We supply throttle and air-flap actuators to builders of small aircraft engines, who bolt them to their own engines.
We need a low-profile, sealed, brushless throttle servo for this range.

1. Volume: 1,200 a year.
2. Torque at 12 V: 0.4 N m continuous and 1.77 N m at stall. Stalls are short.
3. Speed: 600 degrees a second, unloaded at 12 V.
4. Play at the output: 0.5 degrees at most.
5. Travel: full turns in both directions without an end stop, with the position known at every angle from power-up.
6. Output: our throttle coupling takes a tang 3 mm across two flats and 5.8 mm in diameter, at least 3.5 mm long. Some customers clamp a 20 mm lever to it instead. The lever carries 2 kg steadily, and the servo must survive a stall against it.
7. Mounting: four M2.5 screws with standard 6 mm washers, tightened to 0.4 N m, parallel to the output. They stand 27 mm apart across the body and 18 mm along it, with one pair in line with the output.
8. Size: at most 46 mm long, 42 mm wide over the mounts and 30 mm high, not counting the output tang and the lead.
9. Mass: at most 80 g without the lead.
10. Supply: 12 V nominal, 9 to 16 V, and never more than 36 W at 12 V. The host cuts the supply to stop the servo.
11. Control: RS-485, through one four-core lead that withstands a pull.
12. Environment: IP67, -40 to +90 °C, on a running engine. Engine vibration must not pass straight into the servo or loosen it.
13. Service: the seal must be provable on every unit before delivery.
14. Cost: this is a premium product. Reliability and precision come before price, but tooling must suit the volume.

Processes and suppliers are open.

## Design

**What speed and torque leave me**

600 degrees a second is 100 rpm. A 15 mm brushless motor, 13.5 mm long, runs 24,000 rpm at 12 V, so the reduction can't exceed 240:1. I want nearly all of that, because the torque needs it. With the driver limited to 2.9 A the motor gives about 12.2 mN m. At 238.1:1 that is 2.90 N m before losses, so 1.77 N m asks for 61% efficiency.

A single-start worm loses here. At a 4° lead angle and a friction of 0.1 it gives about 41%, or 1.2 N m. Five spur meshes need only 91% each.

Four meshes would be simpler, but each would step down 3.9 times. A last wheel of 39 teeth at module 0.5 is 20 mm over its tips. The mounting washers leave only 21 mm between them for the body, and the wheel would need two walls as well. Five meshes it is: 10:26, 9:31 and 9:33 at module 0.3, 10:25 at module 0.4, and 10:29 at module 0.5.

**Fitting it under 30 mm**

Stacking everything on the output axis is tempting. But the motor (13.5), two bearings (7), the last gear (5.5), the seal (2) and the board (1) come to 29 mm before any floor, roof or other gear. So the motor stands beside the output, 21.8 mm away, with the gears stepping across above it and down beside it. The board lies under the output. The body comes to 41 x 20.5 x 25 mm, with a 2 mm boss round the shaft.

The case is three pieces. The middle one has a deck that carries the motor from below and the gears from above, the top one closes the gears, and the cover closes the electronics. I estimate 30 g for the three in aluminium. In steel they would weigh 87 g and break the mass limit alone. Die casting would need three tools for 1,200 sets a year, and the seats would still have to be machined, so I mill 6061-T6 from bar. Each gear-carrying piece has all its seats cut in one set-up. Tumbling and anodising finish them.

**The output**

At stall the last mesh carries 1.77 N m / 7.25 mm = 244 N, or 260 N with the separating force. The 20 mm lever adds 88.5 N. With the bearings 13.6 mm apart and the lever's force at the very end of the tang, the upper one sees 146 + 90 = 236 N. A narrow 6 x 13 x 3.5 ball bearing is rated 440 N static, so I use two.

Shaft and gear are one piece of hardened 420 stainless, because the same part carries the seal's land and stands in the weather. It is turned, milled, hobbed, hardened and ground.

**The small gears, and half a degree**

The other gears are 16MnCr5, hobbed and case-hardened. A hob can't run out past a larger wheel beside the pinion, so each compound is two pieces: a wheel pressed soft onto a solid pinion shaft, laser-welded, and hardened with it. The journals are ground last. Pinions are shifted out by 0.45 module, since 9 or 10 teeth would otherwise be badly undercut, and wheels go in by the same amount, which keeps the centre distances standard.

The journals run in bronze bushes, half of them in the middle case and half in the top case. Ball bearings lose on room: one of 2.5 x 6 mm on the fourth shaft would break through the 0.9 mm wall beside its upper seat.

Play is where this design is tight. At the tang the teeth add 0.21 degrees. The last mesh alone gives 0.01 / 7.25 rad = 0.08. The journals add about 0.23 and the output bearings an estimated 0.05. That is 0.49 in the mean. The slow shafts matter most, so gears 3 and 4 have 0.013 mm of journal play. The fast ones have 0.02 and 0.03, where it costs little.

So little play demands bushes in line across two case pieces. A shaft tilts in its bushes, so the fourth takes an offset of 0.009 x (1 + 10.8 / 2.55) = 0.047 mm at its least play. I hold each seat's axis in a zone 0.02 mm across, placed from two dowels. These are pressed into the top case and slip into the middle one. The worst offset I add up is 0.045 mm. Pressing closes the bushes by about 0.01 mm, so all eight are reamed again in place. The last two pinions are picked by span for each case.

**Knowing the angle**

A potentiometer has a dead zone, and the brief wants every angle. I put a diametric magnet in the shaft's inner end, 0.6 mm above a 14-bit angle chip on the board. A brass cup keeps the magnet clear of the steel shaft.

The board also carries the current-limited motor driver, a 3.3 V converter, the controller and the RS-485 transceiver. None of these four is in the model yet. Three phase wires and five Hall wires come from the motor to keyed sockets under the board. The lead has a third socket, and 27 mm of wire in a loop. No cable crosses a moving joint.

**Water and shaking**

Each seam has a lip with a 0.6 mm silicone cord in a 0.45 mm gap, a squeeze of a quarter. The corner screws stand outside it. A 6 x 10 x 2 lip seal closes the shaft. The lead leaves through a moulded grommet, oversize in its slot and bedded in sealant, with a flange inside that takes a pull. A screwed port in the side lets each servo be leak-tested.

The top case has a 2.8 mm flange on each side, sleeved in a moulded silicone pad. Brass eyelets take the screws' clamping force. Silicone liners keep them off the flange, so no metal joins servo and engine. Every screw, inside too, needs removable thread-locker, which isn't in the assembly order yet.

**Building it**

Bushes go into the middle case, then the motor from below with its pinion on, then the output shaft. Gears 4, 1, 3 and 2 follow, greased, then the upper bearing, seam ring and top case. The board goes in from below. The lead is plugged in with the cover folded aside, and the servo is tried before it is closed. After both leak tests come liners, pads and eyelets. For service, four screws open the electronics and four more the gears.

**Check against the brief**

- Volume: the processes suit it, but the suppliers' capacity isn't shown and must be quoted. Only the pads and the grommet on the bought lead need moulds.
- Continuous torque: to be tested hot. It takes 0.4 / (238.1 x 0.61) = 2.8 mN m from the motor, under a quarter of its stall torque.
- Stall torque: missed at 90 °C, otherwise to be tested. I estimate 1.96 N m at a grease friction of 0.08 and just 1.77 at 0.1, so there is no reserve beyond that. At 90 °C the winding's 4 Ω rises to 5.1, so 12 V drives 2.4 A and gives 1.6 N m at best. The motor needs less resistance at no less torque per ampere.
- Speed: to be tested. The motor's free speed gives 605 degrees a second, and the drag of gears and seal can use up the spare 1%; then the new motor must also run faster. At 9 V it falls to about 450.
- Play: missed at 90 °C, and to be tested on every servo. With a mean of 0.49, I expect about one in six to need a second pick of pinions. Hot, the case outgrows the last gears by 9.75 x 70 x 0.000012 = 0.008 mm, which adds 0.05 degrees. That mesh needs a sprung split gear.
- Travel and position: met, a full turn without stop or dead zone.
- Tang and lever: the tang is met, at 3 x 5.8 mm and 3.9 mm long. Holding 2 kg takes 0.39 N m, so it depends on the hot test above. The bearings see 236 N against 440, but a stall against the lever is still to be tested, for the teeth and the rubber mounts.
- Mounting pattern: met. At 0.4 N m a screw pulls about 800 N, or 180 MPa on the eyelet's end, so the C360 must be ordered half-hard (about 310 MPa). The washers clear the body by only 0.25 mm, so whether they touch under load and vibration is to be tested. If they do, the body must be relieved there.
- Size: met at 41.5 x 37.5 x 27 mm, with grommet, pads and boss.
- Mass: met at 70.5 g.
- Supply and 36 W: to be tested. The limit is set at 2.9 A. The driver's pins, land pattern and limit divider must be checked against its data sheet before the first lot.
- RS-485 and lead pull: to be tested.
- IP67, temperature and vibration: to be tested. Grease and shaft seal are rated beyond both temperature limits.
- Provable seal: met, with two leak tests on every servo. The port proves all but its own screw, which goes in after the first. The second is done with the servo closed, in a pressure chamber that leaves 20 cm³ round it. I estimate 4 cm³ of air inside, so an open port would take 4 / 24 = 17% off the pressure of a measured charge of air, and a finer leak shows as a slow fall.
- Cost: not costed.

Some weak spots stay open. The mesh before the last reaches an estimated 1,920 MPa on its flanks at stall, so the controller must cut a stall within seconds. In deep cold, with every tolerance at its worst, the slow shafts can rub and take about 0.07 N m at the tang, which the new motor must cover with 4% more torque per ampere. The servo has no brake: with the supply cut, only the train's friction holds the throttle, and 2 kg on the lever can turn the train backwards on a running engine. So the fitting instructions require that the lever's load, or a return spring within the 0.4 N m, pulls the throttle to the engine's safe setting. The buyer has yet to agree to that. Before release, a test must still show that the throttle gets there against the train's friction in deep cold.

design.py (build123d, millimetres) builds the pieces and their assembly, and ends with product, the parts list, where each made piece names the folder of its shop programs. Its other words: bodies: what moves as one, the first standing still; joins: how the copies of a body hold; joints: a tree, each at 0 in the pose drawn; couples: gears, screws, belts and cables; cables: drawn only; order: each copy with the way it comes from, and how far; show: about six seconds of the product at work; yearly: how many are made in a year; spec: the ratings, loads, sizes and flows of such a product; drives: what moves each axis; tools: tool points with their payload; tolerances: datums, sizes and fits that matter, by piece. Part 1 of 2:

FILE: design.py
"""Low-profile sealed brushless throttle servo with a double-flat output tang."""
import math

from build123d import *


# Case: three milled pieces, one on the other
WIDTH, LENGTH, HEIGHT, CORNER = 20.5, 41, 25, 2
LOW_SEAM, HIGH_SEAM = 5, 19
TOP_EDGE, BOTTOM_EDGE, SEAM_EDGE, LEAD_IN = 0.4, 0.2, 0.15, 0.3
BOSS_D, BOSS_H, BOSS_EDGE, BOSS_FOOT = 12, 2, 0.5, 0.2
OUTPUT = (0, 11)
WALL, ROOM_CUT, ROOM_R = 1.75, 4.8, 2  # the sealed room passes inside the corner screws
LIP_WALL, LIP_H, LIP_PLAY = 0.7, 1.5, 0.05  # a lip at each seam guides the cover
PILOT_H = LIP_H + 0.1
REBATE_W, REBATE_H, SEAM_CORD = 0.4, 0.8, 0.6  # the seam ring is squeezed by a quarter
FLOOR, ROOM_TOP, DECK, ROOF, CEILING = 0.9, 6.5, 17.4, 21.3, 22.5
DOWELS, DOWEL_D, DOWEL_L = [(6.45, 3.9), (-3.5, -15.6)], 2, 8  # ISO 8734: they line up the top case's seats with the middle's
DOWEL_FIT, DOWEL_SEAT = 0.005, 2.02  # m6: a press fit in the top case, and a slip fit in the middle case's wider seat

# Screws: M1.6 throughout
SCREW_D, SCREW_PITCH, SCREW_CORE, SCREW_CLEAR = 1.6, 0.35, 1.25, 1.8
HEAD_D, HEAD_H, SOCKET_AF = 3, 1.6, 1.5  # ISO 4762
PAN_D, PAN_H = 3.2, 1.3  # ISO 7045
COUNTERBORE_D, COUNTERBORE_H = 3.3, 1.7
SCREW_X, SCREW_Y = 7.9, 18.2
CORNERS = [(sx * SCREW_X, sy * SCREW_Y) for sx, sy in ((-1, -1), (1, -1), (1, 1), (-1, 1))]
TOP_SCREW, BOTTOM_SCREW, SHORT_SCREW = 8, 6, 3
CASE_THREAD, CASE_DRILL, BOARD_THREAD, BOARD_DRILL, DRILL_POINT = 4.4, 5.2, 2.6, 3.2, 140
PORT_Y, PORT_Z, PORT_WASHER = -12.2, 2.3, 0.5  # leak-test port in the right side

# Wings: a flange of the top case in a rubber sleeve
WING_OUT, WING_Y0, WING_Y1, WING_R0, WING_R1 = 8.5, -13, 17, 4, 3
FLANGE_T, PAD_SKIN, PAD_EDGE, PAD_HOLE = 2.8, 1.3, 0.2, 3.2
FLANGE_ROOT = 1.6
MOUNT_X, MOUNT_YS = 13.5, (-7, 11)  # four M2.5 mounting screws with ISO 7089 washers on 27 x 18, tightened to 0.4 N m
MOUNTS = [(sx * MOUNT_X, y) for sx in (-1, 1) for y in MOUNT_YS]
EYELET_D, EYELET_BORE, EYELET_L, EYELET_RIM, EYELET_RIM_T, EYELET_R, EYELET_MOUTH = 3.7, 2.7, 4.6, 4.8, 0.5, 0.3, 0.35
EYELET_END = 0.05
FLANGE_HOLE, LINER_BORE = 5, 3.4  # a rubber liner, squeezed by a fifth, keeps the eyelet off the flange
PRESS = 0.02

# Output shaft
SHAFT_D, SHAFT_PLAY, SHAFT_HOLE, SHAFT_END = 6, 0.04, 6.3, 0.15
TANG_D, TANG_AF, TANG_FOOT, TANG_TOP, TANG_ROOT = 5.8, 3, 27.3, 31.2, 0.2
SEAL_RAMP = 0.5  # the tang passes the seal's lip freely, and this cone opens the lip
COLLAR_D, SHAFT_ROOT, JOURNAL_FIT, END_FLOAT = 7.2, 0.5, 0.006, 0.1  # k5 journals
BEARING_D, BEARING_W, BEARING_SPLIT, BALL_D = 13, 3.5, 8.2, 2  # ISO 618/6, the narrow open 686: 440 N static rating against 240 N at stall
LEDGE_D, LOW_BEARING, HIGH_BEARING = 11.5, 7, 20.6
SEAL_D, SEAL_W, SEAL_WALL, SEAL_TOP = 10, 2, 0.5, 26.4  # lip seal 6 x 10 x 2
MAGNET_D, MAGNET_H, HOLDER_BORE, HOLDER_H, GLUE_GAP = 3, 2, 4.5, 2.8, 0.1

# Gear train: five spur meshes, 238.1 : 1. Each compound is a wheel on a solid pinion shaft, whose ground journals run in bronze bushes
MESHES = [(0.3, 10, 26), (0.3, 9, 31), (0.3, 9, 33), (0.4, 10, 25), (0.5, 10, 29)]  # module, pinion, wheel
BACKLASH = [0.04, 0.04, 0.02, 0.018, 0.01]  # the last two pinions are picked by their span to give this in each case, for 0.5 degrees at most at the tang
PRESSURE_ANGLE, SHIFT, TOPPING = 20, 0.45, 0.1  # in modules: pinions are shifted out and wheels in, and the pinions' tips are turned down
LAST = len(MESHES) - 1
CENTRES = [m * (pinion + wheel) / 2 for m, pinion, wheel in MESHES]
RATIOS = [wheel / pinion for m, pinion, wheel in MESHES]
WHEEL_Z = {1: 17.8, 2: 21, 3: 19.2, 4: 16.5}
WHEEL_W = {1: 1, 2: 1, 3: 1.6, 4: 2.5}
SEAT_D, SEAT_FIT = {1: 2.2, 2: 2.2, 3: 3.2, 4: 4}, 0.01  # where the wheel is pressed on and welded
JOURNAL_D = {1: 2, 2: 2, 3: 2, 4: 2.5}
JOURNAL_PLAY = {1: 0.03, 2: 0.02, 3: 0.013, 4: 0.013}  # off the journal, in a bush that is reamed to size after pressing
NECK_D = {2: 3, 3: 2.8, 4: 3.2}  # where a neighbour's wheel passes
HUB_D, HUB_H, GEAR_FLOAT, GEAR_EDGE = 3.2, 0.1, 0.1, 0.1
OUT_GEAR_Z, OUT_GEAR_W = 10.7, 5.5
BUSH_L = {2: 1.4, 2.5: 2.5}  # by the bore
BUSH_WALL, BUSH_RIM, BUSH_RIM_T = 0.75, 0.5, 0.3
SEAT_SPARE, REAM_STOCK, REAM_SHORT = 0.1, 0.2, 0.5
SEAT_POSITION, BORE_POSITION = 0.02, 0.012  # the zones for the axis of each seat in the case, and of a bush's bore
WELL_LOW, WELL_HIGH = 10.2, 16
WELL_OUT_D, WELL_WHEEL_D, WELL_PINION_D, TOP_WHEEL_D = 15.6, 11, 7, 10.2
FOURTH_ANGLE, THIRD_ANGLE, SECOND_ANGLE = 252, -28, 226  # each axis as seen from the one that it drives

# Motor
MOTOR = (-0.7, -10.8)
MOTOR_D, MOTOR_L, MOTOR_FACE, MOTOR_PLAY = 15, 13.5, 15.5, 0.2
MOTOR_PILOT, MOTOR_PILOT_H, MOTOR_PCD, MOTOR_TURN, MOTOR_THREAD, MOTOR_GRIP = 4, 1, 10, 150, 2.8, 0.8
MOTOR_SHAFT, MOTOR_FLAT, PINION_PLAY = 1.5, 0.15, 0.02  # the pinion is bonded on a flatted shaft
MOTOR_SHAFT_OUT, MOTOR_PINION_L, ROTOR_D, ROTOR_L = 3.7, 2.2, 7, 9.5
TERMINAL_Y, TERMINAL_W, TERMINAL_D, TERMINAL_H = -2, 13, 1.4, 0.9

# Board, plugs and wires
BOARD_T, BOARD_GAP, BOARD_Y0, BOARD_R = 1, 0.3, -3, 1
BOARD_SCREWS, POST_D, POST_ROOT = [(-6.1, 5.9), (6.1, 5.9)], 3.4, 1.6
SENSOR_W, SENSOR_H = 3, 0.9
PLUG_PITCH, SOCKET_D, SOCKET_H, SOCKET_WALL, SOCKET_BASE, KEY_W = 1.2, 4.5, 1.55, 0.7, 0.35, 0.5  # Molex Pico-EZmate
SOCKETS = {"Lead": (4, (3, 13)), "Phase": (3, (3.9, 1.2)), "Hall": (5, (-3.8, 1.2))}  # ways, place
INSULATOR_T, WIRE_D, HALL_WIRE_D = 0.1, 0.8, 0.5
LOOP, LOOP_Z = (-1.2, 7.5), 1.45  # the lead's slack lies in a loop under the board

# The lead leaves low in the end wall through its moulded-on grommet, whose flange takes a pull
END_WALL, SLOT_W, SLOT_H, SLOT_Z = 2.75, 5.8, 1.8, 2.05
GROMMET_GRIP, GROMMET_RIM_W, GROMMET_RIM_H, GROMMET_RIM_T, GROMMET_BEAD, GROMMET_BEAD_T = 0.12, 7.6, 2.3, 1.2, 0.3, 0.5
LEAD_OUT = 3  # the lead runs on for 300 to the sealed connector that the buyer orders; only its root is drawn


def polar(centre, radius, angle):
    return centre[0] + radius * math.cos(math.radians(angle)), centre[1] + radius * math.sin(math.radians(angle))


def heading(a, b):
    return math.degrees(math.atan2(b[1] - a[1], b[0] - a[0]))


FOURTH = polar(OUTPUT, CENTRES[4], FOURTH_ANGLE)
THIRD = polar(FOURTH, CENTRES[3], THIRD_ANGLE)
SECOND = polar(THIRD, CENTRES[2], SECOND_ANGLE)
REACH = math.dist(MOTOR, SECOND)
FIRST = polar(MOTOR, CENTRES[0], heading(MOTOR, SECOND) - math.degrees(math.acos((CENTRES[0] ** 2 + REACH ** 2 - CENTRES[1] ** 2) / (2 * CENTRES[0] * REACH))))
AXES = [MOTOR, FIRST, SECOND, THIRD, FOURTH, OUTPUT]
BUSH_FLOOR = {1: DECK, 2: DECK, 3: WELL_HIGH, 4: WELL_LOW}  # the faces that each compound's bushes are pressed into
BUSH_ROOF = {1: CEILING, 2: CEILING, 3: CEILING, 4: ROOF}
WELL_STEPS = [(FOURTH, WELL_WHEEL_D), (THIRD, WELL_PINION_D)]  # two round steps at WELL_HIGH
WELL = [(OUTPUT, WELL_OUT_D), (FOURTH, WELL_PINION_D)]  # the circles that a pocket wraps, anticlockwise
TOP_POCKET = [(FIRST, WELL_PINION_D), (THIRD, WELL_PINION_D)]
MOTOR_HOLES = [polar((0, 0), MOTOR_PCD / 2, MOTOR_TURN + turn) for turn in (0, 180)]
MOTOR_SCREWS = [(MOTOR[0] + x, MOTOR[1] + y) for x, y in MOTOR_HOLES]
DECK_T = DECK - MOTOR_FACE
DOWEL_Z = MOTOR_FACE + SEAT_SPARE
DOWEL_IN_ROOF = DOWEL_Z + DOWEL_L - ROOF
BEARING_ROOF = HIGH_BEARING + BEARING_W + END_FLOAT
BOSS_TOP = HEIGHT + BOSS_H
PAD_Z = HIGH_SEAM - PAD_SKIN
BOARD_Z = LOW_SEAM - BOARD_T
SHAFT_Z = ROOM_TOP
BASE = (Align.CENTER, Align.CENTER, Align.MIN)
HANG = (Align.CENTER, Align.CENTER, Align.MAX)


# Outlines

def case_outline():
    with BuildSketch() as sketch:
        RectangleRounded(WIDTH, LENGTH, CORNER)
    return sketch.sketch


def room_outline(grow=0.0, end_wall=WALL):
    """The sealed room, grown all round; a thicker wall at the output end shortens it."""
    x, y, short = WIDTH / 2 - WALL + grow, LENGTH / 2 - WALL + grow, end_wall - WALL
    cut = ROOM_CUT + grow * (2 - math.sqrt(2))
    half = [(x - cut, -y), (x, cut - y), (x, y - cut), (x - cut + short, y - short)]
    with BuildSketch() as sketch:
        Polygon(*half, *[(-px, py) for px, py in reversed(half)], align=None)
        fillet(sketch.vertices(), ROOM_R + grow)
    return sketch.sketch


def wing_outline(inset=0.0, root=WIDTH / 2):
    """The right wing from x = root outward."""
    out = WIDTH / 2 + WING_OUT - inset
    with BuildSketch() as sketch:
        Polygon((root, WING_Y0 + inset), (out, WING_Y0 + inset), (out, WING_Y1 - inset), (root, WING_Y1 - inset), align=None)
        fillet(sketch.vertices().group_by(Axis.X)[-1].sort_by(Axis.Y)[0], WING_R0 - inset)
        fillet(sketch.vertices().group_by(Axis.X)[-1].sort_by(Axis.Y)[-1], WING_R1 - inset)
    return sketch.sketch


def flange_outline():
    """The top case with both wing flanges."""
    with BuildSketch() as sketch:
        add(wing_outline(PAD_SKIN, 0))
        mirror(about=Plane.YZ)
        add(case_outline())
        fillet([v for v in sketch.vertices() if abs(abs(v.X) - WIDTH / 2) < 0.01 and WING_Y0 < v.Y < WING_Y1], FLANGE_ROOT)
    return sketch.sketch


def board_room_outline():
    """The room above the board, less the two posts that carry it."""
    wall = WIDTH / 2 - WALL
    with BuildSketch() as sketch:
        add(room_outline())
        for x, y in BOARD_SCREWS:
            with Locations((x + math.copysign(POST_D, x), y)):
                SlotCenterToCenter(2 * POST_D, POST_D, mode=Mode.SUBTRACT)
        fillet([v for v in sketch.vertices() if abs(abs(v.X) - wall) < 0.01 and abs(v.Y - BOARD_SCREWS[0][1]) < POST_D], POST_ROOT)
    return sketch.sketch


def gear_pocket(circles):
    """Circles round the gears, joined by their tangents."""
    corners = []
    for (a, da), (b, db) in zip(circles, circles[1:] + circles[:1]):
        normal = heading(a, b) - math.degrees(math.acos((da - db) / 2 / math.dist(a, b)))
        corners += [polar(a, da / 2, normal), polar(b, db / 2, normal)]
    with BuildSketch() as sketch:
        Polygon(*corners, align=None)
        for at, d in circles:
            with Locations(at):
                Circle(d / 2)
    return sketch.sketch


def top_pocket_outline():
    """Round the second wheel and the pinions beside it; it leaves a wall round the last compound's bush."""
    with BuildSketch() as sketch:
        add(gear_pocket(TOP_POCKET))
        with Locations(SECOND):
            Circle(TOP_WHEEL_D / 2)
    return sketch.sketch


def board_outline(end_wall=WALL):
    with BuildSketch() as sketch:
        add(room_outline(-BOARD_GAP, end_wall))
        with Locations((0, BOARD_Y0)):
            Rectangle(WIDTH, LENGTH, align=(Align.CENTER, Align.MAX), mode=Mode.SUBTRACT)
        fillet(sketch.vertices().group_by(Axis.Y)[0], BOARD_R)
    return sketch.sketch


def turned(points):
    """A half section of (radius, z) points, to revolve about z."""
    with BuildSketch(Plane.XZ) as sketch:
        Polygon(*points, align=None)
    return sketch.sketch


def tapped_hole(thread, drill):
    """A blind M1.6 hole that goes down from z = 0."""
    point = SCREW_CORE / 2 / math.tan(math.radians(DRILL_POINT / 2))
    with BuildPart() as hole:
        revolve(turned([(0, 0), (SCREW_D / 2, 0), (SCREW_D / 2, -thread), (SCREW_CORE / 2, -thread), (SCREW_CORE / 2, -drill), (0, -drill - point)]), Axis.Z)
    return hole.part


def reamed_seat(d, depth):
    """A seat with a lead-in that goes down from z = 0, in a flat-bottomed pilot hole."""
    with BuildPart() as seat:
        Cone(d / 2, d / 2 + LEAD_IN, LEAD_IN, align=HANG)
        Cylinder(d / 2, depth, align=HANG)
        Cylinder(pilot_drill(d) / 2, depth + REAM_SHORT, align=HANG)
    return seat.part


def pilot_drill(d):
    return round(d - REAM_STOCK, 1)


def bush_seat(n, floor):
    """Diameter and depth of the seat for a bush of compound n; those in the deck go right through."""
    bore = JOURNAL_D[n]
    return bore + 2 * BUSH_WALL, DECK_T if floor == DECK else BUSH_L[bore] + SEAT_SPARE


# Gear teeth

def tip_radius(module, teeth, shift):
    return module * (teeth / 2 + 1 + shift - TOPPING * (shift > 0))


def tooth_gaps(module, teeth, shift, backlash):
    """The involute spaces between the teeth, with round roots and half of the mesh's backlash; one tooth points along +x."""
    angle, pitch = math.radians(PRESSURE_ANGLE), module * teeth / 2
    base, root, outer = pitch * math.cos(angle), pitch - module * (1.25 - shift), tip_radius(module, teeth, shift) + module / 20
    tooth = (module * (math.pi / 2 + 2 * shift * math.tan(angle)) - backlash / 2) / (2 * pitch) + math.tan(angle) - angle

    def flank(radius, side):
        roll = math.acos(min(base / radius, 1))
        return polar((0, 0), radius, side * math.degrees(math.pi / teeth - tooth + math.tan(roll) - roll))

    radii = [base + (outer - base) * (k / 5) ** 1.5 for k in range(6)]
    with BuildSketch() as gap:
        with BuildLine():
            ThreePointArc(flank(base, -1), (root, 0), flank(base, 1))
            for side in (-1, 1):
                Spline(*[flank(r, side) for r in radii])
            ThreePointArc(flank(outer, -1), (outer, 0), flank(outer, 1))
        make_face()
    with BuildSketch() as gaps:
        with PolarLocations(0, teeth, start_angle=180 / teeth):
            add(gap.sketch)
    return gaps.sketch


def mesh_angles():
    """How each shaft is turned, from the motor to the output, so that all teeth engage."""
    angles = [0.0]
    for n in range(LAST, -1, -1):
        _, pinion, wheel = MESHES[n]
        line = heading(AXES[n + 1], AXES[n])
        angles.insert(0, (line + 180 - 180 / pinion - (angles[0] - line) * wheel / pinion) % (360 / pinion))
    return angles


# Case

def make_top_case():
    with BuildPart() as case:
        extrude(Plane.XY.offset(HIGH_SEAM) * case_outline(), HEIGHT - HIGH_SEAM)
        chamfer(case.edges().group_by(Axis.Z)[-1], TOP_EDGE)
        extrude(Plane.XY.offset(HIGH_SEAM) * flange_outline(), FLANGE_T)
        chamfer(case.edges().group_by(Axis.Z)[0], SEAM_EDGE)
        with Locations((*OUTPUT, HEIGHT)):
            Cylinder(BOSS_D / 2, BOSS_H, align=BASE)
        fillet(case.edges(Select.LAST).filter_by(GeomType.CIRCLE).sort_by(Axis.Z)[0], BOSS_FOOT)
        chamfer(case.edges().sort_by(Axis.Z)[-1], BOSS_EDGE)
        # Pilot for the lip, the seam ring's rebate and the gear pocket
        rim = Plane.XY.offset(HIGH_SEAM)
        extrude(rim * room_outline(LIP_WALL), ROOF - HIGH_SEAM, mode=Mode.SUBTRACT)
        extrude(rim * room_outline(LIP_WALL + REBATE_W), REBATE_H, mode=Mode.SUBTRACT)
        chamfer(case.edges(Select.LAST).group_by(Axis.Z)[0], SEAM_EDGE)
        extrude(rim * top_pocket_outline(), CEILING - HIGH_SEAM, dir=(0, 0, 1), mode=Mode.SUBTRACT)
        # Seats of the upper bearing, the shaft seal, the bushes and the dowels
        for d, mouth, end in [(BEARING_D, ROOF, BEARING_ROOF), (SEAL_D, BEARING_ROOF, SEAL_TOP)]:
            with Locations((*OUTPUT, mouth)):
                Cone(d / 2 + LEAD_IN, d / 2, LEAD_IN, align=BASE, mode=Mode.SUBTRACT)
                Cylinder(d / 2, end - mouth, align=BASE, mode=Mode.SUBTRACT)
        with Locations((*OUTPUT, BOSS_TOP)):
            Hole(SHAFT_HOLE / 2)
        for n, roof in BUSH_ROOF.items():
            with Locations(Location((*AXES[n], roof), (180, 0, 0))):
                add(reamed_seat(*bush_seat(n, roof)), mode=Mode.SUBTRACT)
        with Locations(*[Location((*at, ROOF), (180, 0, 0)) for at in DOWELS]):
            add(reamed_seat(DOWEL_D, DOWEL_IN_ROOF), mode=Mode.SUBTRACT)
        with Locations(*[(*at, HEIGHT) for at in CORNERS]):
            CounterBoreHole(SCREW_CLEAR / 2, COUNTERBORE_D / 2, COUNTERBORE_H)
        with Locations(*[(*at, HEIGHT) for at in MOUNTS]):
            Hole(FLANGE_HOLE / 2)
    return case.part


def make_middle_case():
    low, high = LOW_SEAM - LIP_H, HIGH_SEAM + LIP_H
    with BuildPart() as case:
        extrude(Plane.XY.offset(low) * room_outline(LIP_WALL - LIP_PLAY), high - low)
        chamfer(case.edges().group_by(Axis.Z)[0] + case.edges().group_by(Axis.Z)[-1], LEAD_IN)
        extrude(Plane.XY.offset(LOW_SEAM) * case_outline(), HIGH_SEAM - LOW_SEAM)
        # From above: the deck and the stepped gear well
        extrude(Plane.XY.offset(DECK) * room_outline(), high - DECK, mode=Mode.SUBTRACT)
        extrude(Plane.XY.offset(WELL_LOW) * gear_pocket(WELL), DECK - WELL_LOW, dir=(0, 0, 1), mode=Mode.SUBTRACT)
        for at, d in WELL_STEPS:
            with Locations((*at, WELL_HIGH)):
                Cylinder(d / 2, DECK - WELL_HIGH, align=BASE, mode=Mode.SUBTRACT)
        for at, d, floor in [(OUTPUT, BEARING_D, LOW_BEARING), (OUTPUT, LEDGE_D, low), (MOTOR, MOTOR_PILOT, low)]:
            with Locations((*at, floor)):
                Cylinder(d / 2, high - floor, align=BASE, mode=Mode.SUBTRACT)
        with Locations((*OUTPUT, WELL_LOW)):
            Cone(BEARING_D / 2, BEARING_D / 2 + LEAD_IN, LEAD_IN, align=HANG, mode=Mode.SUBTRACT)
        for n, floor in BUSH_FLOOR.items():
            with Locations((*AXES[n], floor)):
                add(reamed_seat(*bush_seat(n, floor)), mode=Mode.SUBTRACT)
        with Locations(*[(*at, DECK) for at in DOWELS]):
            add(reamed_seat(DOWEL_SEAT, DECK_T), mode=Mode.SUBTRACT)
        with Locations(*[(*at, DECK) for at in MOTOR_SCREWS]):
            CounterBoreHole(SCREW_CLEAR / 2, COUNTERBORE_D / 2, DECK_T - MOTOR_GRIP, depth=DECK_T)
        # From below: the board's room and the motor pocket
        extrude(Plane.XY.offset(low) * room_outline(), LIP_H, mode=Mode.SUBTRACT)
        extrude(Plane.XY.offset(LOW_SEAM) * board_room_outline(), ROOM_TOP - LOW_SEAM, mode=Mode.SUBTRACT)
        with Locations((*MOTOR, MOTOR_FACE)):
            Cylinder((MOTOR_D + MOTOR_PLAY) / 2, MOTOR_FACE - low, align=HANG, mode=Mode.SUBTRACT)
        with Locations(*[(*at, HIGH_SEAM) for at in CORNERS], *[Location((*at, LOW_SEAM), (180, 0, 0)) for at in CORNERS]):
            add(tapped_hole(CASE_THREAD, CASE_DRILL), mode=Mode.SUBTRACT)
        with Locations(*[Location((*at, LOW_SEAM), (180, 0, 0)) for at in BOARD_SCREWS]):
            add(tapped_hole(BOARD_THREAD, BOARD_DRILL), mode=Mode.SUBTRACT)
    return case.part


def make_bottom_cover():
    with BuildPart() as cover:
        extrude(case_outline(), LOW_SEAM)
        chamfer(cover.edges().group_by(Axis.Z)[0], BOTTOM_EDGE)
        chamfer(cover.edges().group_by(Axis.Z)[-1], SEAM_EDGE)
        # Room, pilot for the lip and the seam ring's rebate
        rim = Plane.XY.offset(LOW_SEAM)
        extrude(rim * room_outline(end_wall=END_WALL), FLOOR - LOW_SEAM, mode=Mode.SUBTRACT)
        extrude(rim * room_outline(LIP_WALL), -PILOT_H, mode=Mode.SUBTRACT)
        extrude(rim * room_outline(LIP_WALL + REBATE_W), -REBATE_H, mode=Mode.SUBTRACT)
        chamfer(cover.edges(Select.LAST).group_by(Axis.Z)[-1], SEAM_EDGE)
        with Locations(*[Location((*at, 0), (180, 0, 0)) for at in CORNERS]):
            CounterBoreHole(SCREW_CLEAR / 2, COUNTERBORE_D / 2, COUNTERBORE_H)
        with Locations(Location((WIDTH / 2, PORT_Y, PORT_Z), (0, 90, 0))):
            Cylinder(SCREW_D / 2, WALL + 0.5, align=HANG, mode=Mode.SUBTRACT)
        # Slot for the lead's grommet
        with BuildSketch(Plane.XZ.offset(-LENGTH / 2)):
            with Locations((0, SLOT_Z)):
                SlotOverall(SLOT_W, SLOT_H)
        extrude(amount=END_WALL, mode=Mode.SUBTRACT)
    return cover.part


def make_wing_pad():
    """A sleeve that is alike above and below, so that it serves both sides; z = 0 is its middle."""
    with BuildPart() as pad:
        extrude(wing_outline(), FLANGE_T / 2 + PAD_SKIN, both=True)
        fillet([e for e in pad.edges().filter_by(Plane.XY) if e.center().X > WIDTH / 2 + 0.1], PAD_EDGE)
        extrude(flange_outline(), FLANGE_T / 2, both=True, mode=Mode.SUBTRACT)
        with Locations(*[(MOUNT_X, y) for y in MOUNT_YS]):
            Hole(PAD_HOLE / 2)
    return pad.part


def make_eyelet():
    r, bore = EYELET_D / 2, EYELET_BORE / 2
    with BuildPart() as eyelet:
        revolve(turned([(bore + EYELET_MOUTH, -EYELET_RIM_T), (EYELET_RIM / 2, -EYELET_RIM_T), (EYELET_RIM / 2, 0), (r, 0), (r, EYELET_L - LEAD_IN),
                        (r - EYELET_END, EYELET_L), (bore, EYELET_L), (bore, EYELET_MOUTH - EYELET_RIM_T)]), Axis.Z)
        fillet(eyelet.edges().group_by(Axis.Z)[0].sort_by(SortBy.RADIUS)[-1], EYELET_R)
    return eyelet.part


# Drive

def shaft_profile():
    """The output shaft's outside, from its inner end up."""
    journal, land, tang, collar = (SHAFT_D + JOURNAL_FIT) / 2, (SHAFT_D - SHAFT_PLAY) / 2, TANG_D / 2, COLLAR_D / 2
    gear, low, seal = tip_radius(MESHES[LAST][0], MESHES[LAST][2], -SHIFT), LOW_BEARING + BEARING_W, HIGH_BEARING + BEARING_W
    return [(journal - SHAFT_END, SHAFT_Z), (journal, SHAFT_Z + LEAD_IN), (journal, low), (collar, low), (collar, OUT_GEAR_Z), (gear, OUT_GEAR_Z),
            (gear, OUT_GEAR_Z + OUT_GEAR_W), (collar, OUT_GEAR_Z + OUT_GEAR_W), (collar, HIGH_BEARING), (journal, HIGH_BEARING), (journal, seal - LEAD_IN), (land, seal),
            (land, TANG_FOOT - SEAL_RAMP), (tang, TANG_FOOT), (tang, TANG_TOP - SHAFT_END), (tang - SHAFT_END, TANG_TOP)]


def flat_section():
    """What is milled off the tang's +x side: a round root, and a chamfer at the top."""
    x = TANG_AF / 2
    with BuildSketch(Plane.XZ) as sketch:
        Polygon((x, TANG_FOOT), (SHAFT_D, TANG_FOOT), (SHAFT_D, TANG_TOP + SHAFT_END), (x - 2 * SHAFT_END, TANG_TOP + SHAFT_END), (x, TANG_TOP - SHAFT_END), align=None)
        fillet(sketch.vertices().group_by(Axis.Y)[0].sort_by(Axis.X)[0], TANG_ROOT)
    return sketch.sketch


def make_output_shaft():
    module, _, teeth = MESHES[LAST]
    with BuildPart() as shaft:
        revolve(turned([(0, SHAFT_Z), *shaft_profile(), (0, TANG_TOP)]), Axis.Z)
        fillet(shaft.edges().filter_by(GeomType.CIRCLE).filter_by_position(Axis.Z, OUT_GEAR_Z + 1, HIGH_BEARING - 1).sort_by(SortBy.RADIUS)[0], SHAFT_ROOT)
        extrude(Plane.XY.offset(OUT_GEAR_Z) * tooth_gaps(module, teeth, -SHIFT, BACKLASH[LAST]), OUT_GEAR_W, dir=(0, 0, 1), mode=Mode.SUBTRACT)
        for turn in (0, 180):
            extrude(flat_section().rotate(Axis.Z, turn), SHAFT_D, both=True, mode=Mode.SUBTRACT)
        with Locations((0, 0, SHAFT_Z)):
            Cylinder(HOLDER_BORE / 2, HOLDER_H, align=BASE, mode=Mode.SUBTRACT)
        fillet(shaft.edges(Select.LAST).sort_by(Axis.Z)[-1], SHAFT_ROOT)
    return shaft.part


def pinion_profile(n):
    """The outside of pinion n from its lower end up; z = 0 is the face that stands on the lower bush. 0 is the motor's."""
    tip, e = tip_radius(*MESHES[n][:2], SHIFT), GEAR_EDGE
    if n == 0:
        return [(tip - e, 0), (tip, e), (tip, MOTOR_PINION_L - e), (tip - e, MOTOR_PINION_L)]
    foot = BUSH_FLOOR[n] + BUSH_RIM_T
    top, under = BUSH_ROOF[n] - BUSH_RIM_T - GEAR_FLOAT - foot, WHEEL_Z[n] - foot
    over, seat, neck = under + WHEEL_W[n], (SEAT_D[n] + SEAT_FIT) / 2, NECK_D.get(n, 0) / 2
    if n == 1:
        middle = [(seat, 2 * e), (seat, over), (tip, over), (tip, top - e), (tip - e, top)]
    elif n == 2:
        teeth = WHEEL_Z[3] - 2 * GEAR_FLOAT - foot
        middle = [(neck, 0), (neck, teeth), (tip, teeth), (tip, under), (seat, under), (seat, top - 2 * e)]
    else:
        middle = [(tip - e, 0), (tip, e), (tip, under), (seat, under), (seat, over - e), (seat - e, over), (neck, over), (neck, top)]
    r, reach = (JOURNAL_D[n] - JOURNAL_PLAY[n]) / 2, BUSH_RIM_T + BUSH_L[JOURNAL_D[n]] + LEAD_IN - GEAR_FLOAT
    return [(r - SHAFT_END, -reach), (r, LEAD_IN - reach), (r, 0), *middle, (r, top), (r, top + reach - LEAD_IN), (r - SHAFT_END, top + reach)]


def wheel_profile(n):
    """The outside of wheel n, whose teeth begin at z = 0. The first and the second run on a bush, with a hub."""
    tip, width, hub = tip_radius(MESHES[n - 1][0], MESHES[n - 1][2], -SHIFT), WHEEL_W[n], HUB_D / 2
    return [*[(hub, -HUB_H), (hub, 0)] * (n == 1), (tip, 0), (tip, width), *[(hub, width), (hub, width + HUB_H)] * (n == 2)]


def flatted_shaft(play=0.0):
    """The section of the motor shaft's end."""
    with BuildSketch() as sketch:
        Circle((MOTOR_SHAFT + play) / 2)
        with Locations((MOTOR_SHAFT - MOTOR_FLAT + play / 2, 0)):
            Rectangle(MOTOR_SHAFT, MOTOR_SHAFT, mode=Mode.SUBTRACT)
    return sketch.sketch


def pinion(n):
    profile = pinion_profile(n)
    start, end = profile[0][1], profile[-1][1]
    with BuildPart() as gear:
        revolve(turned([(0, start), *profile, (0, end)]), Axis.Z)
        extrude(tooth_gaps(*MESHES[n][:2], SHIFT, BACKLASH[n]), end, dir=(0, 0, 1), mode=Mode.SUBTRACT)
        if n == 0:
            extrude(flatted_shaft(PINION_PLAY), end, dir=(0, 0, 1), mode=Mode.SUBTRACT)
    return gear.part


def wheel(n):
    module, _, teeth = MESHES[n - 1]
    profile, bore = wheel_profile(n), SEAT_D[n] / 2
    with BuildPart() as gear:
        revolve(turned([(bore, profile[0][1]), *profile, (bore, profile[-1][1])]), Axis.Z)
        chamfer(gear.edges().filter_by(GeomType.CIRCLE).group_by(SortBy.RADIUS)[0], GEAR_EDGE)
        extrude(tooth_gaps(module, teeth, -SHIFT, BACKLASH[n - 1]), WHEEL_W[n], dir=(0, 0, 1), mode=Mode.SUBTRACT)
    return gear.part


def make_motor_pinion():
    return pinion(0)


def make_first_pinion():
    return pinion(1)


def make_second_pinion():
    return pinion(2)


def make_third_pinion():
    return pinion(3)


def make_fourth_pinion():
    return pinion(4)


def make_first_wheel():
    return wheel(1)


def make_second_wheel():
    return wheel(2)


def make_third_wheel():
    return wheel(3)


def make_fourth_wheel():
    return wheel(4)


def bush_profile(bore):
    """The outside from the pressed-in end up; z = 0 is the underside of the rim."""
    r, rim = bore / 2 + BUSH_WALL + PRESS / 2, bore / 2 + BUSH_WALL + BUSH_RIM
    return [(r - GEAR_EDGE, -BUSH_L[bore]), (r, LEAD_IN - BUSH_L[bore]), (r, 0), (rim, 0), (rim, BUSH_RIM_T)]


def bush(bore):
    with BuildPart() as part:
        revolve(turned([(bore / 2, -BUSH_L[bore]), *bush_profile(bore), (bore / 2 + SHAFT_END, BUSH_RIM_T), (bore / 2, BUSH_RIM_T - SHAFT_END)]), Axis.Z)
    return part.part


def make_pin_bush():
    return bush(JOURNAL_D[1])


def make_large_bush():
    return bush(JOURNAL_D[LAST])


def make_magnet_holder():
    with BuildPart() as holder:
        Cylinder((HOLDER_BORE - GLUE_GAP) / 2, HOLDER_H, align=BASE)
        chamfer(holder.edges().group_by(Axis.Z)[-1], SHAFT_ROOT)
        Cylinder((MAGNET_D + GLUE_GAP) / 2, MAGNET_H, align=BASE, mode=Mode.SUBTRACT)
    return holder.part


# Electrics

def make_board():
    with BuildPart() as board:
        extrude(board_outline(), BOARD_T, dir=(0, 0, 1))
        with Locations(*BOARD_SCREWS):
            Hole(SCREW_CLEAR / 2)
    return board.part


def insulator_outline():
    return board_outline(END_WALL + GROMMET_RIM_T)


def make_insulator():
    with BuildPart() as sheet:
        extrude(insulator_outline(), INSULATOR_T, dir=(0, 0, 1))
    return sheet.part


# Bought parts

def ring(bore, d, height):
    with BuildPart() as part:
        Cylinder(d / 2, height, align=BASE)
        Hole(bore / 2)
    return part.part


def block(x, y, z):
    with BuildPart() as part:
        Box(x, y, z, align=BASE)
    return part.part


def make_cap_screw(length):
    with BuildPart() as screw:
        Cylinder(HEAD_D / 2, HEAD_H, align=BASE)
        Cylinder(SCREW_D / 2, length, align=HANG)
        chamfer(screw.edges().group_by(Axis.Z)[-1], 0.1)
        chamfer(screw.edges().group_by(Axis.Z)[0], 0.2)
        with BuildSketch(Plane.XY.offset(HEAD_H)):
            RegularPolygon(SOCKET_AF / 2, 6, major_radius=False)
        extrude(amount=-0.9, mode=Mode.SUBTRACT)
    return screw.part


def make_pan_screw():
    with BuildPart() as screw:
        Cylinder(PAN_D / 2, PAN_H, align=BASE)
        fillet(screw.edges().group_by(Axis.Z)[-1], 0.7)
        Cylinder(SCREW_D / 2, SHORT_SCREW, align=HANG)
        chamfer(screw.edges().group_by(Axis.Z)[0], 0.2)
        with BuildSketch(Plane.XY.offset(PAN_H)):
            Rectangle(1.7, 0.4, rotation=45)
            Rectangle(1.7, 0.4, rotation=-45)
        extrude(amount=-0.8, mode=Mode.SUBTRACT)
    return screw.part


def make_motor_stator():
    """Can, winding and Hall sensors; z = 0 is the mounting face."""
    with BuildPart() as stator:
        Cylinder(MOTOR_D / 2, MOTOR_L, align=HANG)
        chamfer(stator.edges().filter_by(GeomType.CIRCLE), LEAD_IN)
        Cylinder((MOTOR_PILOT - 0.02) / 2, MOTOR_PILOT_H, align=BASE)
        chamfer(stator.edges().group_by(Axis.Z)[-1], LEAD_IN)
        with Locations((0, TERMINAL_Y, -MOTOR_L)):
            Box(TERMINAL_W, TERMINAL_D, TERMINAL_H, align=HANG)
        with Locations((0, 0, -MOTOR_L / 2)):
            Cylinder(ROTOR_D / 2 + 0.2, ROTOR_L + 0.2, mode=Mode.SUBTRACT)
        with Locations((0, 0, MOTOR_PILOT_H)):
            Hole(MOTOR_SHAFT / 2 + 0.03, MOTOR_L + MOTOR_PILOT_H - 0.4)
        with Locations(*MOTOR_HOLES):
            Hole(SCREW_D / 2, MOTOR_THREAD)
    return stator.part


def make_motor_rotor():
    with BuildPart() as rotor:
        shoulder = MOTOR_SHAFT_OUT - MOTOR_PINION_L
        with Locations((0, 0, shoulder)):
            Cylinder(MOTOR_SHAFT / 2, shoulder + MOTOR_L - 0.5, align=HANG)
        extrude(Plane.XY.offset(shoulder) * flatted_shaft(), MOTOR_PINION_L, dir=(0, 0, 1))
        with Locations((0, 0, -MOTOR_L / 2)):
            Cylinder(ROTOR_D / 2, ROTOR_L)
    return rotor.part


def make_outer_ring():
    """With its row of balls."""
    with BuildPart() as outer:
        Cylinder(BEARING_D / 2, BEARING_W, align=BASE)
        chamfer(outer.edges().filter_by(GeomType.CIRCLE), 0.15)
        Hole(BEARING_SPLIT / 2)
        with Locations((0, 0, BEARING_W / 2)):
            Torus((BEARING_D + SHAFT_D) / 4, BALL_D / 2 - 0.02)
    return outer.part


def make_inner_ring():
    with BuildPart() as inner:
        Cylinder(BEARING_SPLIT / 2 - 0.03, BEARING_W, align=BASE)
        with Locations((0, 0, BEARING_W / 2)):
            Torus((BEARING_D + SHAFT_D) / 4, BALL_D / 2, mode=Mode.SUBTRACT)
        Hole(SHAFT_D / 2)
    return inner.part


def make_dowel():
    with BuildPart() as pin:
        Cylinder((DOWEL_D + DOWEL_FIT) / 2, DOWEL_L, align=BASE)
        chamfer(pin.edges().filter_by(GeomType.CIRCLE), LEAD_IN)
    return pin.part


def make_magnet():
    with BuildPart() as magnet:
        Cylinder(MAGNET_D / 2, MAGNET_H, align=BASE)
        chamfer(magnet.edges().filter_by(GeomType.CIRCLE), 0.15)
    return magnet.part


def make_seam_ring():
    """An O-ring as it lies round the lip."""
    path = room_outline(LIP_WALL + (REBATE_W - LIP_PLAY) / 2).face().outer_wire()
    with BuildPart() as seal:
        with BuildSketch(Plane(path @ 0, z_dir=path % 0)):
            Circle(SEAM_CORD / 2)
        sweep(path=path)
    return seal.part


def make_shaft_seal():
    """The lip points outward, so that water presses it onto the shaft."""
    r, lip, t = (SEAL_D + PRESS) / 2, TANG_D / 2, SEAL_WALL
    with BuildPart() as seal:
        revolve(turned([(lip + t, 0), (r, 0), (r, SEAL_W - LEAD_IN), (r - SHAFT_END, SEAL_W), (r - t, SEAL_W), (r - t, t), (lip + 2 * t, t),
                        (lip + t, SEAL_W - LEAD_IN), (lip + SHAFT_END, SEAL_W - LEAD_IN), (lip, SEAL_W - 2 * LEAD_IN)]), Axis.Z)
    return seal.part


def make_lead_grommet():
    """z = 0 is the case's outer face: a bead outside, an oversize neck in the slot, a flange inside."""
    with BuildPart() as grommet:
        with BuildSketch():
            SlotOverall(SLOT_W + 2 * GROMMET_BEAD, SLOT_H + 2 * GROMMET_BEAD)
        extrude(amount=GROMMET_BEAD_T)
        chamfer(grommet.edges().group_by(Axis.Z)[-1], LEAD_IN)
        with BuildSketch():
            SlotOverall(SLOT_W + 2 * GROMMET_GRIP, SLOT_H + 2 * GROMMET_GRIP)
        extrude(amount=-END_WALL)
        with BuildSketch(Plane.XY.offset(-END_WALL)):
            SlotOverall(GROMMET_RIM_W, GROMMET_RIM_H)
        extrude(amount=-GROMMET_RIM_T)
        with GridLocations(PLUG_PITCH, 0, SOCKETS["Lead"][0], 1):
            Hole(WIRE_D / 2)
    return grommet.part


def plug_outline(ways, grow=0.0):
    """The wires leave toward -y; a key stands out on one side."""
    width = (ways - 1) * PLUG_PITCH + 1.6
    with BuildSketch() as sketch:
        with Locations((0, -SOCKET_WALL / 2)):
            Rectangle(width + 2 * grow, SOCKET_D - SOCKET_WALL + 2 * grow)
        with Locations((width / 2, 0)):
            Rectangle(KEY_W + 2 * grow, 2 * KEY_W + 2 * grow)
    return sketch.sketch


def make_socket(ways):
    with BuildPart() as socket:
        Box((ways - 1) * PLUG_PITCH + 1.6 + 2 * SOCKET_WALL, SOCKET_D, SOCKET_H, align=HANG)
        extrude(Plane.XY.offset(-SOCKET_BASE) * plug_outline(ways), -SOCKET_H, mode=Mode.SUBTRACT)
    return socket.part


def make_plug(ways):
    with BuildPart() as plug:
        extrude(Plane.XY.offset(-SOCKET_BASE) * plug_outline(ways, PRESS / 2), SOCKET_BASE - SOCKET_H)
        chamfer(plug.edges().group_by(Axis.Z)[-1], 0.15)
    return plug.part


ANGLES = mesh_angles()


def on_axis(n, z):
    return Location((*AXES[n], z), (0, 0, ANGLES[n]))


def on_bush(n):
    return on_axis(n, BUSH_FLOOR[n] + BUSH_RIM_T)


def on_board(name):
    return Location((*SOCKETS[name][1], BOARD_Z))

if __name__ == "__main__":
    pad, eyelet, liner, seam_ring = make_wing_pad(), make_eyelet(), ring(LINER_BORE, FLANGE_HOLE, FLANGE_T), make_seam_ring()
    top_screw, bottom_screw, motor_screw, pan_screw = make_cap_screw(TOP_SCREW), make_cap_screw(BOTTOM_SCREW), make_pan_screw(), make_pan_screw()
    pin_bush, large_bush, dowel = make_pin_bush(), make_large_bush(), make_dowel()
    assembly = Compound(children=[
        Location() * make_middle_case(),  # Middle case-1
        Location() * make_top_case(),  # Top case-1
        Location() * make_bottom_cover(),  # Bottom cover-1
        *[Location((0, 0, HIGH_SEAM + FLANGE_T / 2), (0, turn, 0)) * pad for turn in (180, 0)],  # Wing pad
        *[Location((*at, PAD_Z)) * eyelet for at in MOUNTS],  # Eyelet
        *[Location((*at, HIGH_SEAM)) * liner for at in MOUNTS],  # Eyelet liner
        *[Location((*at, HEIGHT - COUNTERBORE_H)) * top_screw for at in CORNERS],  # Top screw
        *[Location((*at, COUNTERBORE_H), (180, 0, 0)) * bottom_screw for at in CORNERS],  # Bottom screw
        Location((WIDTH / 2, PORT_Y, PORT_Z), (0, 90, 0)) * ring(SCREW_D + 0.1, HEAD_D, PORT_WASHER),  # Port washer-1
        Location((WIDTH / 2 + PORT_WASHER, PORT_Y, PORT_Z), (0, 90, 0)) * make_pan_screw(),  # Port screw-1
        *[Location((0, 0, z)) * seam_ring for z in (LOW_SEAM - REBATE_H / 2, HIGH_SEAM + REBATE_H / 2)],  # Seam ring
        Location((*OUTPUT, SEAL_TOP - SEAL_W)) * make_shaft_seal(),  # Shaft seal-1
        Location((*MOTOR, MOTOR_FACE)) * make_motor_stator(),  # Motor stator-1
        on_axis(0, MOTOR_FACE) * make_motor_rotor(),  # Motor rotor-1
        *[Location((*at, MOTOR_FACE + MOTOR_GRIP)) * motor_screw for at in MOTOR_SCREWS],  # Motor screw
        on_axis(0, MOTOR_FACE + MOTOR_SHAFT_OUT - MOTOR_PINION_L) * make_motor_pinion(),  # Motor pinion-1
        on_bush(1) * make_first_pinion(),  # First pinion-1
        on_axis(1, WHEEL_Z[1]) * make_first_wheel(),  # First wheel-1
        on_bush(2) * make_second_pinion(),  # Second pinion-1
        on_axis(2, WHEEL_Z[2]) * make_second_wheel(),  # Second wheel-1
        on_bush(3) * make_third_pinion(),  # Third pinion-1
        on_axis(3, WHEEL_Z[3]) * make_third_wheel(),  # Third wheel-1
        on_bush(4) * make_fourth_pinion(),  # Fourth pinion-1
        on_axis(4, WHEEL_Z[4]) * make_fourth_wheel(),  # Fourth wheel-1
        *[Location((*AXES[n], BUSH_FLOOR[n])) * pin_bush for n in range(1, LAST)],  # Pin bush
        *[Location((*AXES[n], BUSH_ROOF[n]), (180, 0, 0)) * pin_bush for n in range(1, LAST)],  # Pin bush
        Location((*FOURTH, BUSH_FLOOR[LAST])) * large_bush,  # Large bush-1
        Location((*FOURTH, BUSH_ROOF[LAST]), (180, 0, 0)) * large_bush,  # Large bush-2
        *[Location((*at, DOWEL_Z)) * dowel for at in DOWELS],  # Dowel
        on_axis(LAST + 1, 0) * make_output_shaft(),  # Output shaft-1
        Location((*OUTPUT, SHAFT_Z)) * make_magnet_holder(),  # Magnet holder-1
        Location((*OUTPUT, SHAFT_Z)) * make_magnet(),  # Magnet-1
        Location((*OUTPUT, LOW_BEARING)) * make_inner_ring(),  # Lower inner ring-1
        Location((*OUTPUT, LOW_BEARING)) * make_outer_ring(),  # Lower outer ring-1
        Location((*OUTPUT, HIGH_BEARING)) * make_inner_ring(),  # Upper inner ring-1
        Location((*OUTPUT, HIGH_BEARING)) * make_outer_ring(),  # Upper outer ring-1
        Location((0, 0, BOARD_Z)) * make_board(),  # Board-1
        *[Location((*at, BOARD_Z), (180, 0, 0)) * pan_screw for at in BOARD_SCREWS],  # Board screw
        Location((*OUTPUT, LOW_SEAM)) * block(SENSOR_W, SENSOR_W, SENSOR_H),  # Angle sensor-1
        on_board("Lead") * make_socket(4),  # Lead socket-1
        on_board("Lead") * make_plug(4),  # Lead plug-1
        on_board("Phase") * make_socket(3),  # Phase socket-1
        on_board("Phase") * make_plug(3),  # Phase plug-1
        on_board("Hall") * make_socket(5),  # Hall socket-1
        on_board("Hall") * make_plug(5),  # Hall plug-1
        Location((0, 0, FLOOR)) * make_insulator(),  # Insulator-1
        Location((0, LENGTH / 2, SLOT_Z), (-90, 0, 0)) * make_lead_grommet(),  # Lead grommet-1
    ])


UP, DOWN, AHEAD, BACK, RIGHT, LEFT = [0, 0, 1], [0, 0, -1], [0, 1, 0], [0, -1, 0], [1, 0, 0], [-1, 0, 0]
WIRE_Z = BOARD_Z - (SOCKET_BASE + SOCKET_H) / 2
COMPOUNDS = {n + 1: (f"{name} pinion-1", f"{name} wheel-1") for n, name in enumerate(("First", "Second", "Third", "Fourth"))}
SHAFTS = ["motor", "gear 1", "gear 2", "gear 3", "gear 4", "output"]
DRIVING = ["Motor pinion-1", *[pair[0] for pair in COMPOUNDS.values()]]
DRIVEN = [*[pair[1] for pair in COMPOUNDS.values()], "Output shaft-1"]
LOW_BUSHES, HIGH_BUSHES = ["Pin bush-1", "Pin bush-2", "Pin bush-3", "Large bush-1"], ["Pin bush-4", "Pin bush-5", "Pin bush-6", "Large bush-2"]
MOTOR_NAME = "brushless motor 15 x 13.5, 12 V 3 A, 24000 rpm, 12.5 mNm stall, Hall sensors, class H winding"
GREASE = "synthetic MoS2 grease MIL-G-21164, -73 to 121 C"


def motor_wires(name, d, colours):
    """Along the motor's underside, and up to the plug once they are clear of it."""
    ways, (x, y) = SOCKETS[name]
    z = MOTOR_FACE - MOTOR_L - TERMINAL_H / 2
    return [{"d": d, "finish": f"{colour} plastic", "through": [["case", [px, MOTOR[1] + TERMINAL_Y + TERMINAL_D / 2, z], AHEAD],
                                                                ["case", [px, MOTOR[1] + math.sqrt(MOTOR_D ** 2 / 4 - (px - MOTOR[0]) ** 2) - d, z], AHEAD],
                                                                ["case", [px, y - SOCKET_D / 2, WIRE_Z], AHEAD]]}
            for k, colour in enumerate(colours) for px in [x + (k - (ways - 1) / 2) * PLUG_PITCH]]


def lead_wire(k, colour):
    """From the plug round the loop and out through the grommet; k counts from the middle of the plug."""
    (x, y), aside = SOCKETS["Lead"][1], k * PLUG_PITCH
    radius = x + aside - LOOP[0]
    points = [([x + aside, y - SOCKET_D / 2, WIRE_Z], BACK), ([x + aside, LOOP[1], SLOT_Z], BACK),
              ([LOOP[0], LOOP[1] - radius, LOOP_Z], LEFT), ([LOOP[0] - radius, LOOP[1], LOOP_Z], AHEAD),
              ([-aside, LENGTH / 2 - END_WALL - GROMMET_RIM_T, SLOT_Z], AHEAD), ([-aside, LENGTH / 2 + LEAD_OUT, SLOT_Z], AHEAD)]
    return {"d": WIRE_D, "finish": f"{colour} rubber", "through": [["case", at, way] for at, way in points]}


def put(names, way, travel):
    return {"put": [names] if isinstance(names, str) else names, "from": way, "travel": travel}


def copies(name, first, last):
    return [f"{name}-{k}" for k in range(first, last + 1)]


def made(folder, material, finish):
    return {"folder": folder, "material": material, "finish": finish}


def case_bands(bush_faces, bearing_face, dowel_face, way):
    """Bands of the seats in a case piece, from its seam face and dowels; way is 1 where they go up from their faces, and -1 where they go down."""
    seats = [(polar(OUTPUT, BEARING_D / 2, 0), bearing_face, "JS5"), *[(at, dowel_face, "JS5") for at in DOWELS], *[(AXES[n], face, "H7") for n, face in bush_faces.items()]]
    return {"datums": [[SCREW_X, SCREW_Y + SCREW_D, HIGH_SEAM], *[[*at, dowel_face + way] for at in DOWELS]],
            "features": [{"at": [*at, face + way], "size": size, "position": SEAT_POSITION} for at, face, size in seats]}


def bush_bands(bore):
    """The bore's band holds once the bush is pressed in and sized."""
    outside = [bush_profile(bore)[1][0], 0, -LEAD_IN]
    return {"datums": [[(bore + BUSH_WALL) / 2, 0, BUSH_RIM_T], outside],
            "features": [{"at": [bore / 2, 0, -LEAD_IN], "size": "JS5", "position": BORE_POSITION}, {"at": outside, "size": "h6"}]}


def journal_bands(n):
    profile = pinion_profile(n)
    return {"features": [{"at": [r, 0, z + way * LEAD_IN], "size": "js5"} for (r, z), way in ((profile[2], -1), (profile[-3], 1))]}


CASE_METAL, CASE_FINISH, GEAR_STEEL = "aluminium 6061-T6", "#1b1c1e anodised", "case-hardening steel 16MnCr5"

product = {
    "name": "Low-profile brushless throttle servo",
    "yearly": 1200,
    "pieces": {
        "Top case": made("top_case", CASE_METAL, CASE_FINISH),
        "Middle case": made("middle_case", CASE_METAL, CASE_FINISH),
        "Bottom cover": made("bottom_cover", CASE_METAL, CASE_FINISH),
        "Wing pad": made("wing_pad", "silicone", "black rubber"),
        "Eyelet": made("eyelet", "brass C360", "brass"),
        "Output shaft": made("output_shaft", "stainless steel 420", "stainless steel"),
        "Magnet holder": made("magnet_holder", "brass C360", "brass"),
        "Motor pinion": made("motor_pinion", GEAR_STEEL, "steel"),
        "First pinion": made("first_pinion", GEAR_STEEL, "steel"),
        "Second pinion": made("second_pinion", GEAR_STEEL, "steel"),
        "Third pinion": made("third_pinion", GEAR_STEEL, "steel"),
        "Fourth pinion": made("fourth_pinion", GEAR_STEEL, "steel"),
        "First wheel": made("first_wheel", GEAR_STEEL, "steel"),
        "Second wheel": made("second_wheel", GEAR_STEEL, "steel"),
        "Third wheel": made("third_wheel", GEAR_STEEL, "steel"),
        "Fourth wheel": made("fourth_wheel", GEAR_STEEL, "steel"),
        "Pin bush": made("pin_bush", "phosphor bronze", "bronze"),
        "Large bush": made("large_bush", "phosphor bronze", "bronze"),
        "Board": made("board", "FR4", "green plastic"),
        "Insulator": made("insulator", "PET", "#c9821e plastic"),
        "Top screw": {"bought": f"ISO4762 M1.6x{TOP_SCREW}", "finish": "stainless steel"},
        "Bottom screw": {"bought": f"ISO4762 M1.6x{BOTTOM_SCREW}", "finish": "stainless steel"},
        "Motor screw": {"bought": f"ISO7045 M1.6x{SHORT_SCREW}", "finish": "stainless steel"},
        "Board screw": {"bought": f"ISO7045 M1.6x{SHORT_SCREW}", "finish": "stainless steel"},
        "Port screw": {"bought": f"ISO7045 M1.6x{SHORT_SCREW}", "finish": "stainless steel"},
        "Port washer": {"bought": "sealing washer M1.6, PTFE", "material": "PTFE", "finish": "white plastic"},
        "Seam ring": {"bought": "O-ring 31 x 0.6, silicone", "material": "silicone", "finish": "red rubber"},
        "Shaft seal": {"bought": "rotary lip seal 6 x 10 x 2, low-temperature NBR, -55 to 120 C", "material": "rubber NBR", "finish": "black rubber"},
        "Eyelet liner": {"bought": f"silicone tube {LINER_BORE} x {FLANGE_HOLE}, 60 Shore A, cut to {FLANGE_T}", "material": "silicone", "finish": "black rubber"},
        "Motor stator": {"bought": MOTOR_NAME, "finish": "steel", "grams": 11,
                         "threads": [{"male": False, "d": SCREW_D, "pitch": SCREW_PITCH, "from": [*at, 0], "to": [*at, -MOTOR_THREAD]} for at in MOTOR_HOLES]},
        "Motor rotor": {"bought": MOTOR_NAME, "finish": "steel", "grams": 3},
        "Dowel": {"bought": f"hardened ground dowel pin {DOWEL_D} m6 x {DOWEL_L}, ISO 8734", "material": "bearing steel 100Cr6", "finish": "steel"},
        **{f"{place} {half} ring": {"bought": f"ball bearing 618/6 open 6x13x3.5, packed with {GREASE}", "finish": "steel", "grams": grams}
           for place in ("Lower", "Upper") for half, grams in (("inner", 0.5), ("outer", 1.4))},
        "Magnet": {"bought": "samarium-cobalt magnet 3 x 2, diametric", "finish": "nickel", "grams": 0.12},
        "Angle sensor": {"bought": "MA730 magnetic angle sensor chip, 14 bit, 3.3 V", "finish": "black plastic", "grams": 0.03},
        **{f"{name} {half}": {"bought": f"Molex Pico-EZmate {ways}-way keyed {half}, 3 A", "material": "PA6-GF30", "finish": f"{colour} plastic"}
           for name, (ways, _) in SOCKETS.items() for half, colour in (("socket", "black"), ("plug", "white"))},
        "Lead grommet": {"bought": "4-core silicone servo lead, 300 long, 3 A, with moulded-on strain-relief grommet", "material": "silicone", "finish": "black rubber"},
    },
    "bodies": {
        "case": ["Middle case-1"],
        "output": ["Output shaft-1", "Magnet holder-1", "Magnet-1", "Lower inner ring-1", "Upper inner ring-1"],
        "motor": ["Motor rotor-1", "Motor pinion-1"],
        **{SHAFTS[n]: list(pair) for n, pair in COMPOUNDS.items()},
    },
    "joins": [
        *[[*pair, "weld"] for pair in COMPOUNDS.values()],  # pressed on soft, laser-welded at the end face, hardened as one; the journals are ground last
        ["Motor pinion-1", "Motor rotor-1", "glue"],  # retaining compound; the flat carries the torque
        ["Lower inner ring-1", "Output shaft-1", "press"], ["Upper inner ring-1", "Output shaft-1", "press"],
        ["Magnet holder-1", "Output shaft-1", "glue"], ["Magnet-1", "Magnet holder-1", "glue"],  # heat-cured epoxy, good to 180 C
        *[[name, "Middle case-1", "press"] for name in LOW_BUSHES],
        *[[name, "Top case-1", "press"] for name in [*HIGH_BUSHES, *copies("Dowel", 1, 2), "Shaft seal-1"]],
        *[[f"Eyelet-{k + 1}", f"Wing pad-{k // 2 + 1}", "press"] for k in range(4)],  # the rubber grips it
        *[[f"Eyelet-{k}", f"Eyelet liner-{k}", "press"] for k in range(1, 5)],
        *[[name, "Board-1", "solder"] for name in ("Angle sensor-1", "Lead socket-1", "Phase socket-1", "Hall socket-1")],
        *[[f"{name} plug-1", f"{name} socket-1", "press"] for name in SOCKETS],  # a friction lock that a finger undoes
        ["Insulator-1", "Bottom cover-1", "glue"],
        ["Lead grommet-1", "Bottom cover-1", "press"],  # squeezed in its slot, and bedded in neutral silicone sealant
    ],
    "joints": [
        {"name": "output", "type": "hinge", "on": "case", "moves": "output", "at": [*OUTPUT, HEIGHT], "axis": UP, "range": [-180, 180]},
        *[{"name": SHAFTS[n], "type": "hinge", "on": "case", "moves": SHAFTS[n], "at": [*AXES[n], WHEEL_Z.get(n, MOTOR_FACE)], "axis": UP} for n in range(LAST + 1)],
    ],
    "couples": [{"follows": SHAFTS[n], "drive": SHAFTS[n + 1], "ratio": -RATIOS[n], "between": [DRIVING[n], DRIVEN[n]]} for n in range(LAST, -1, -1)],
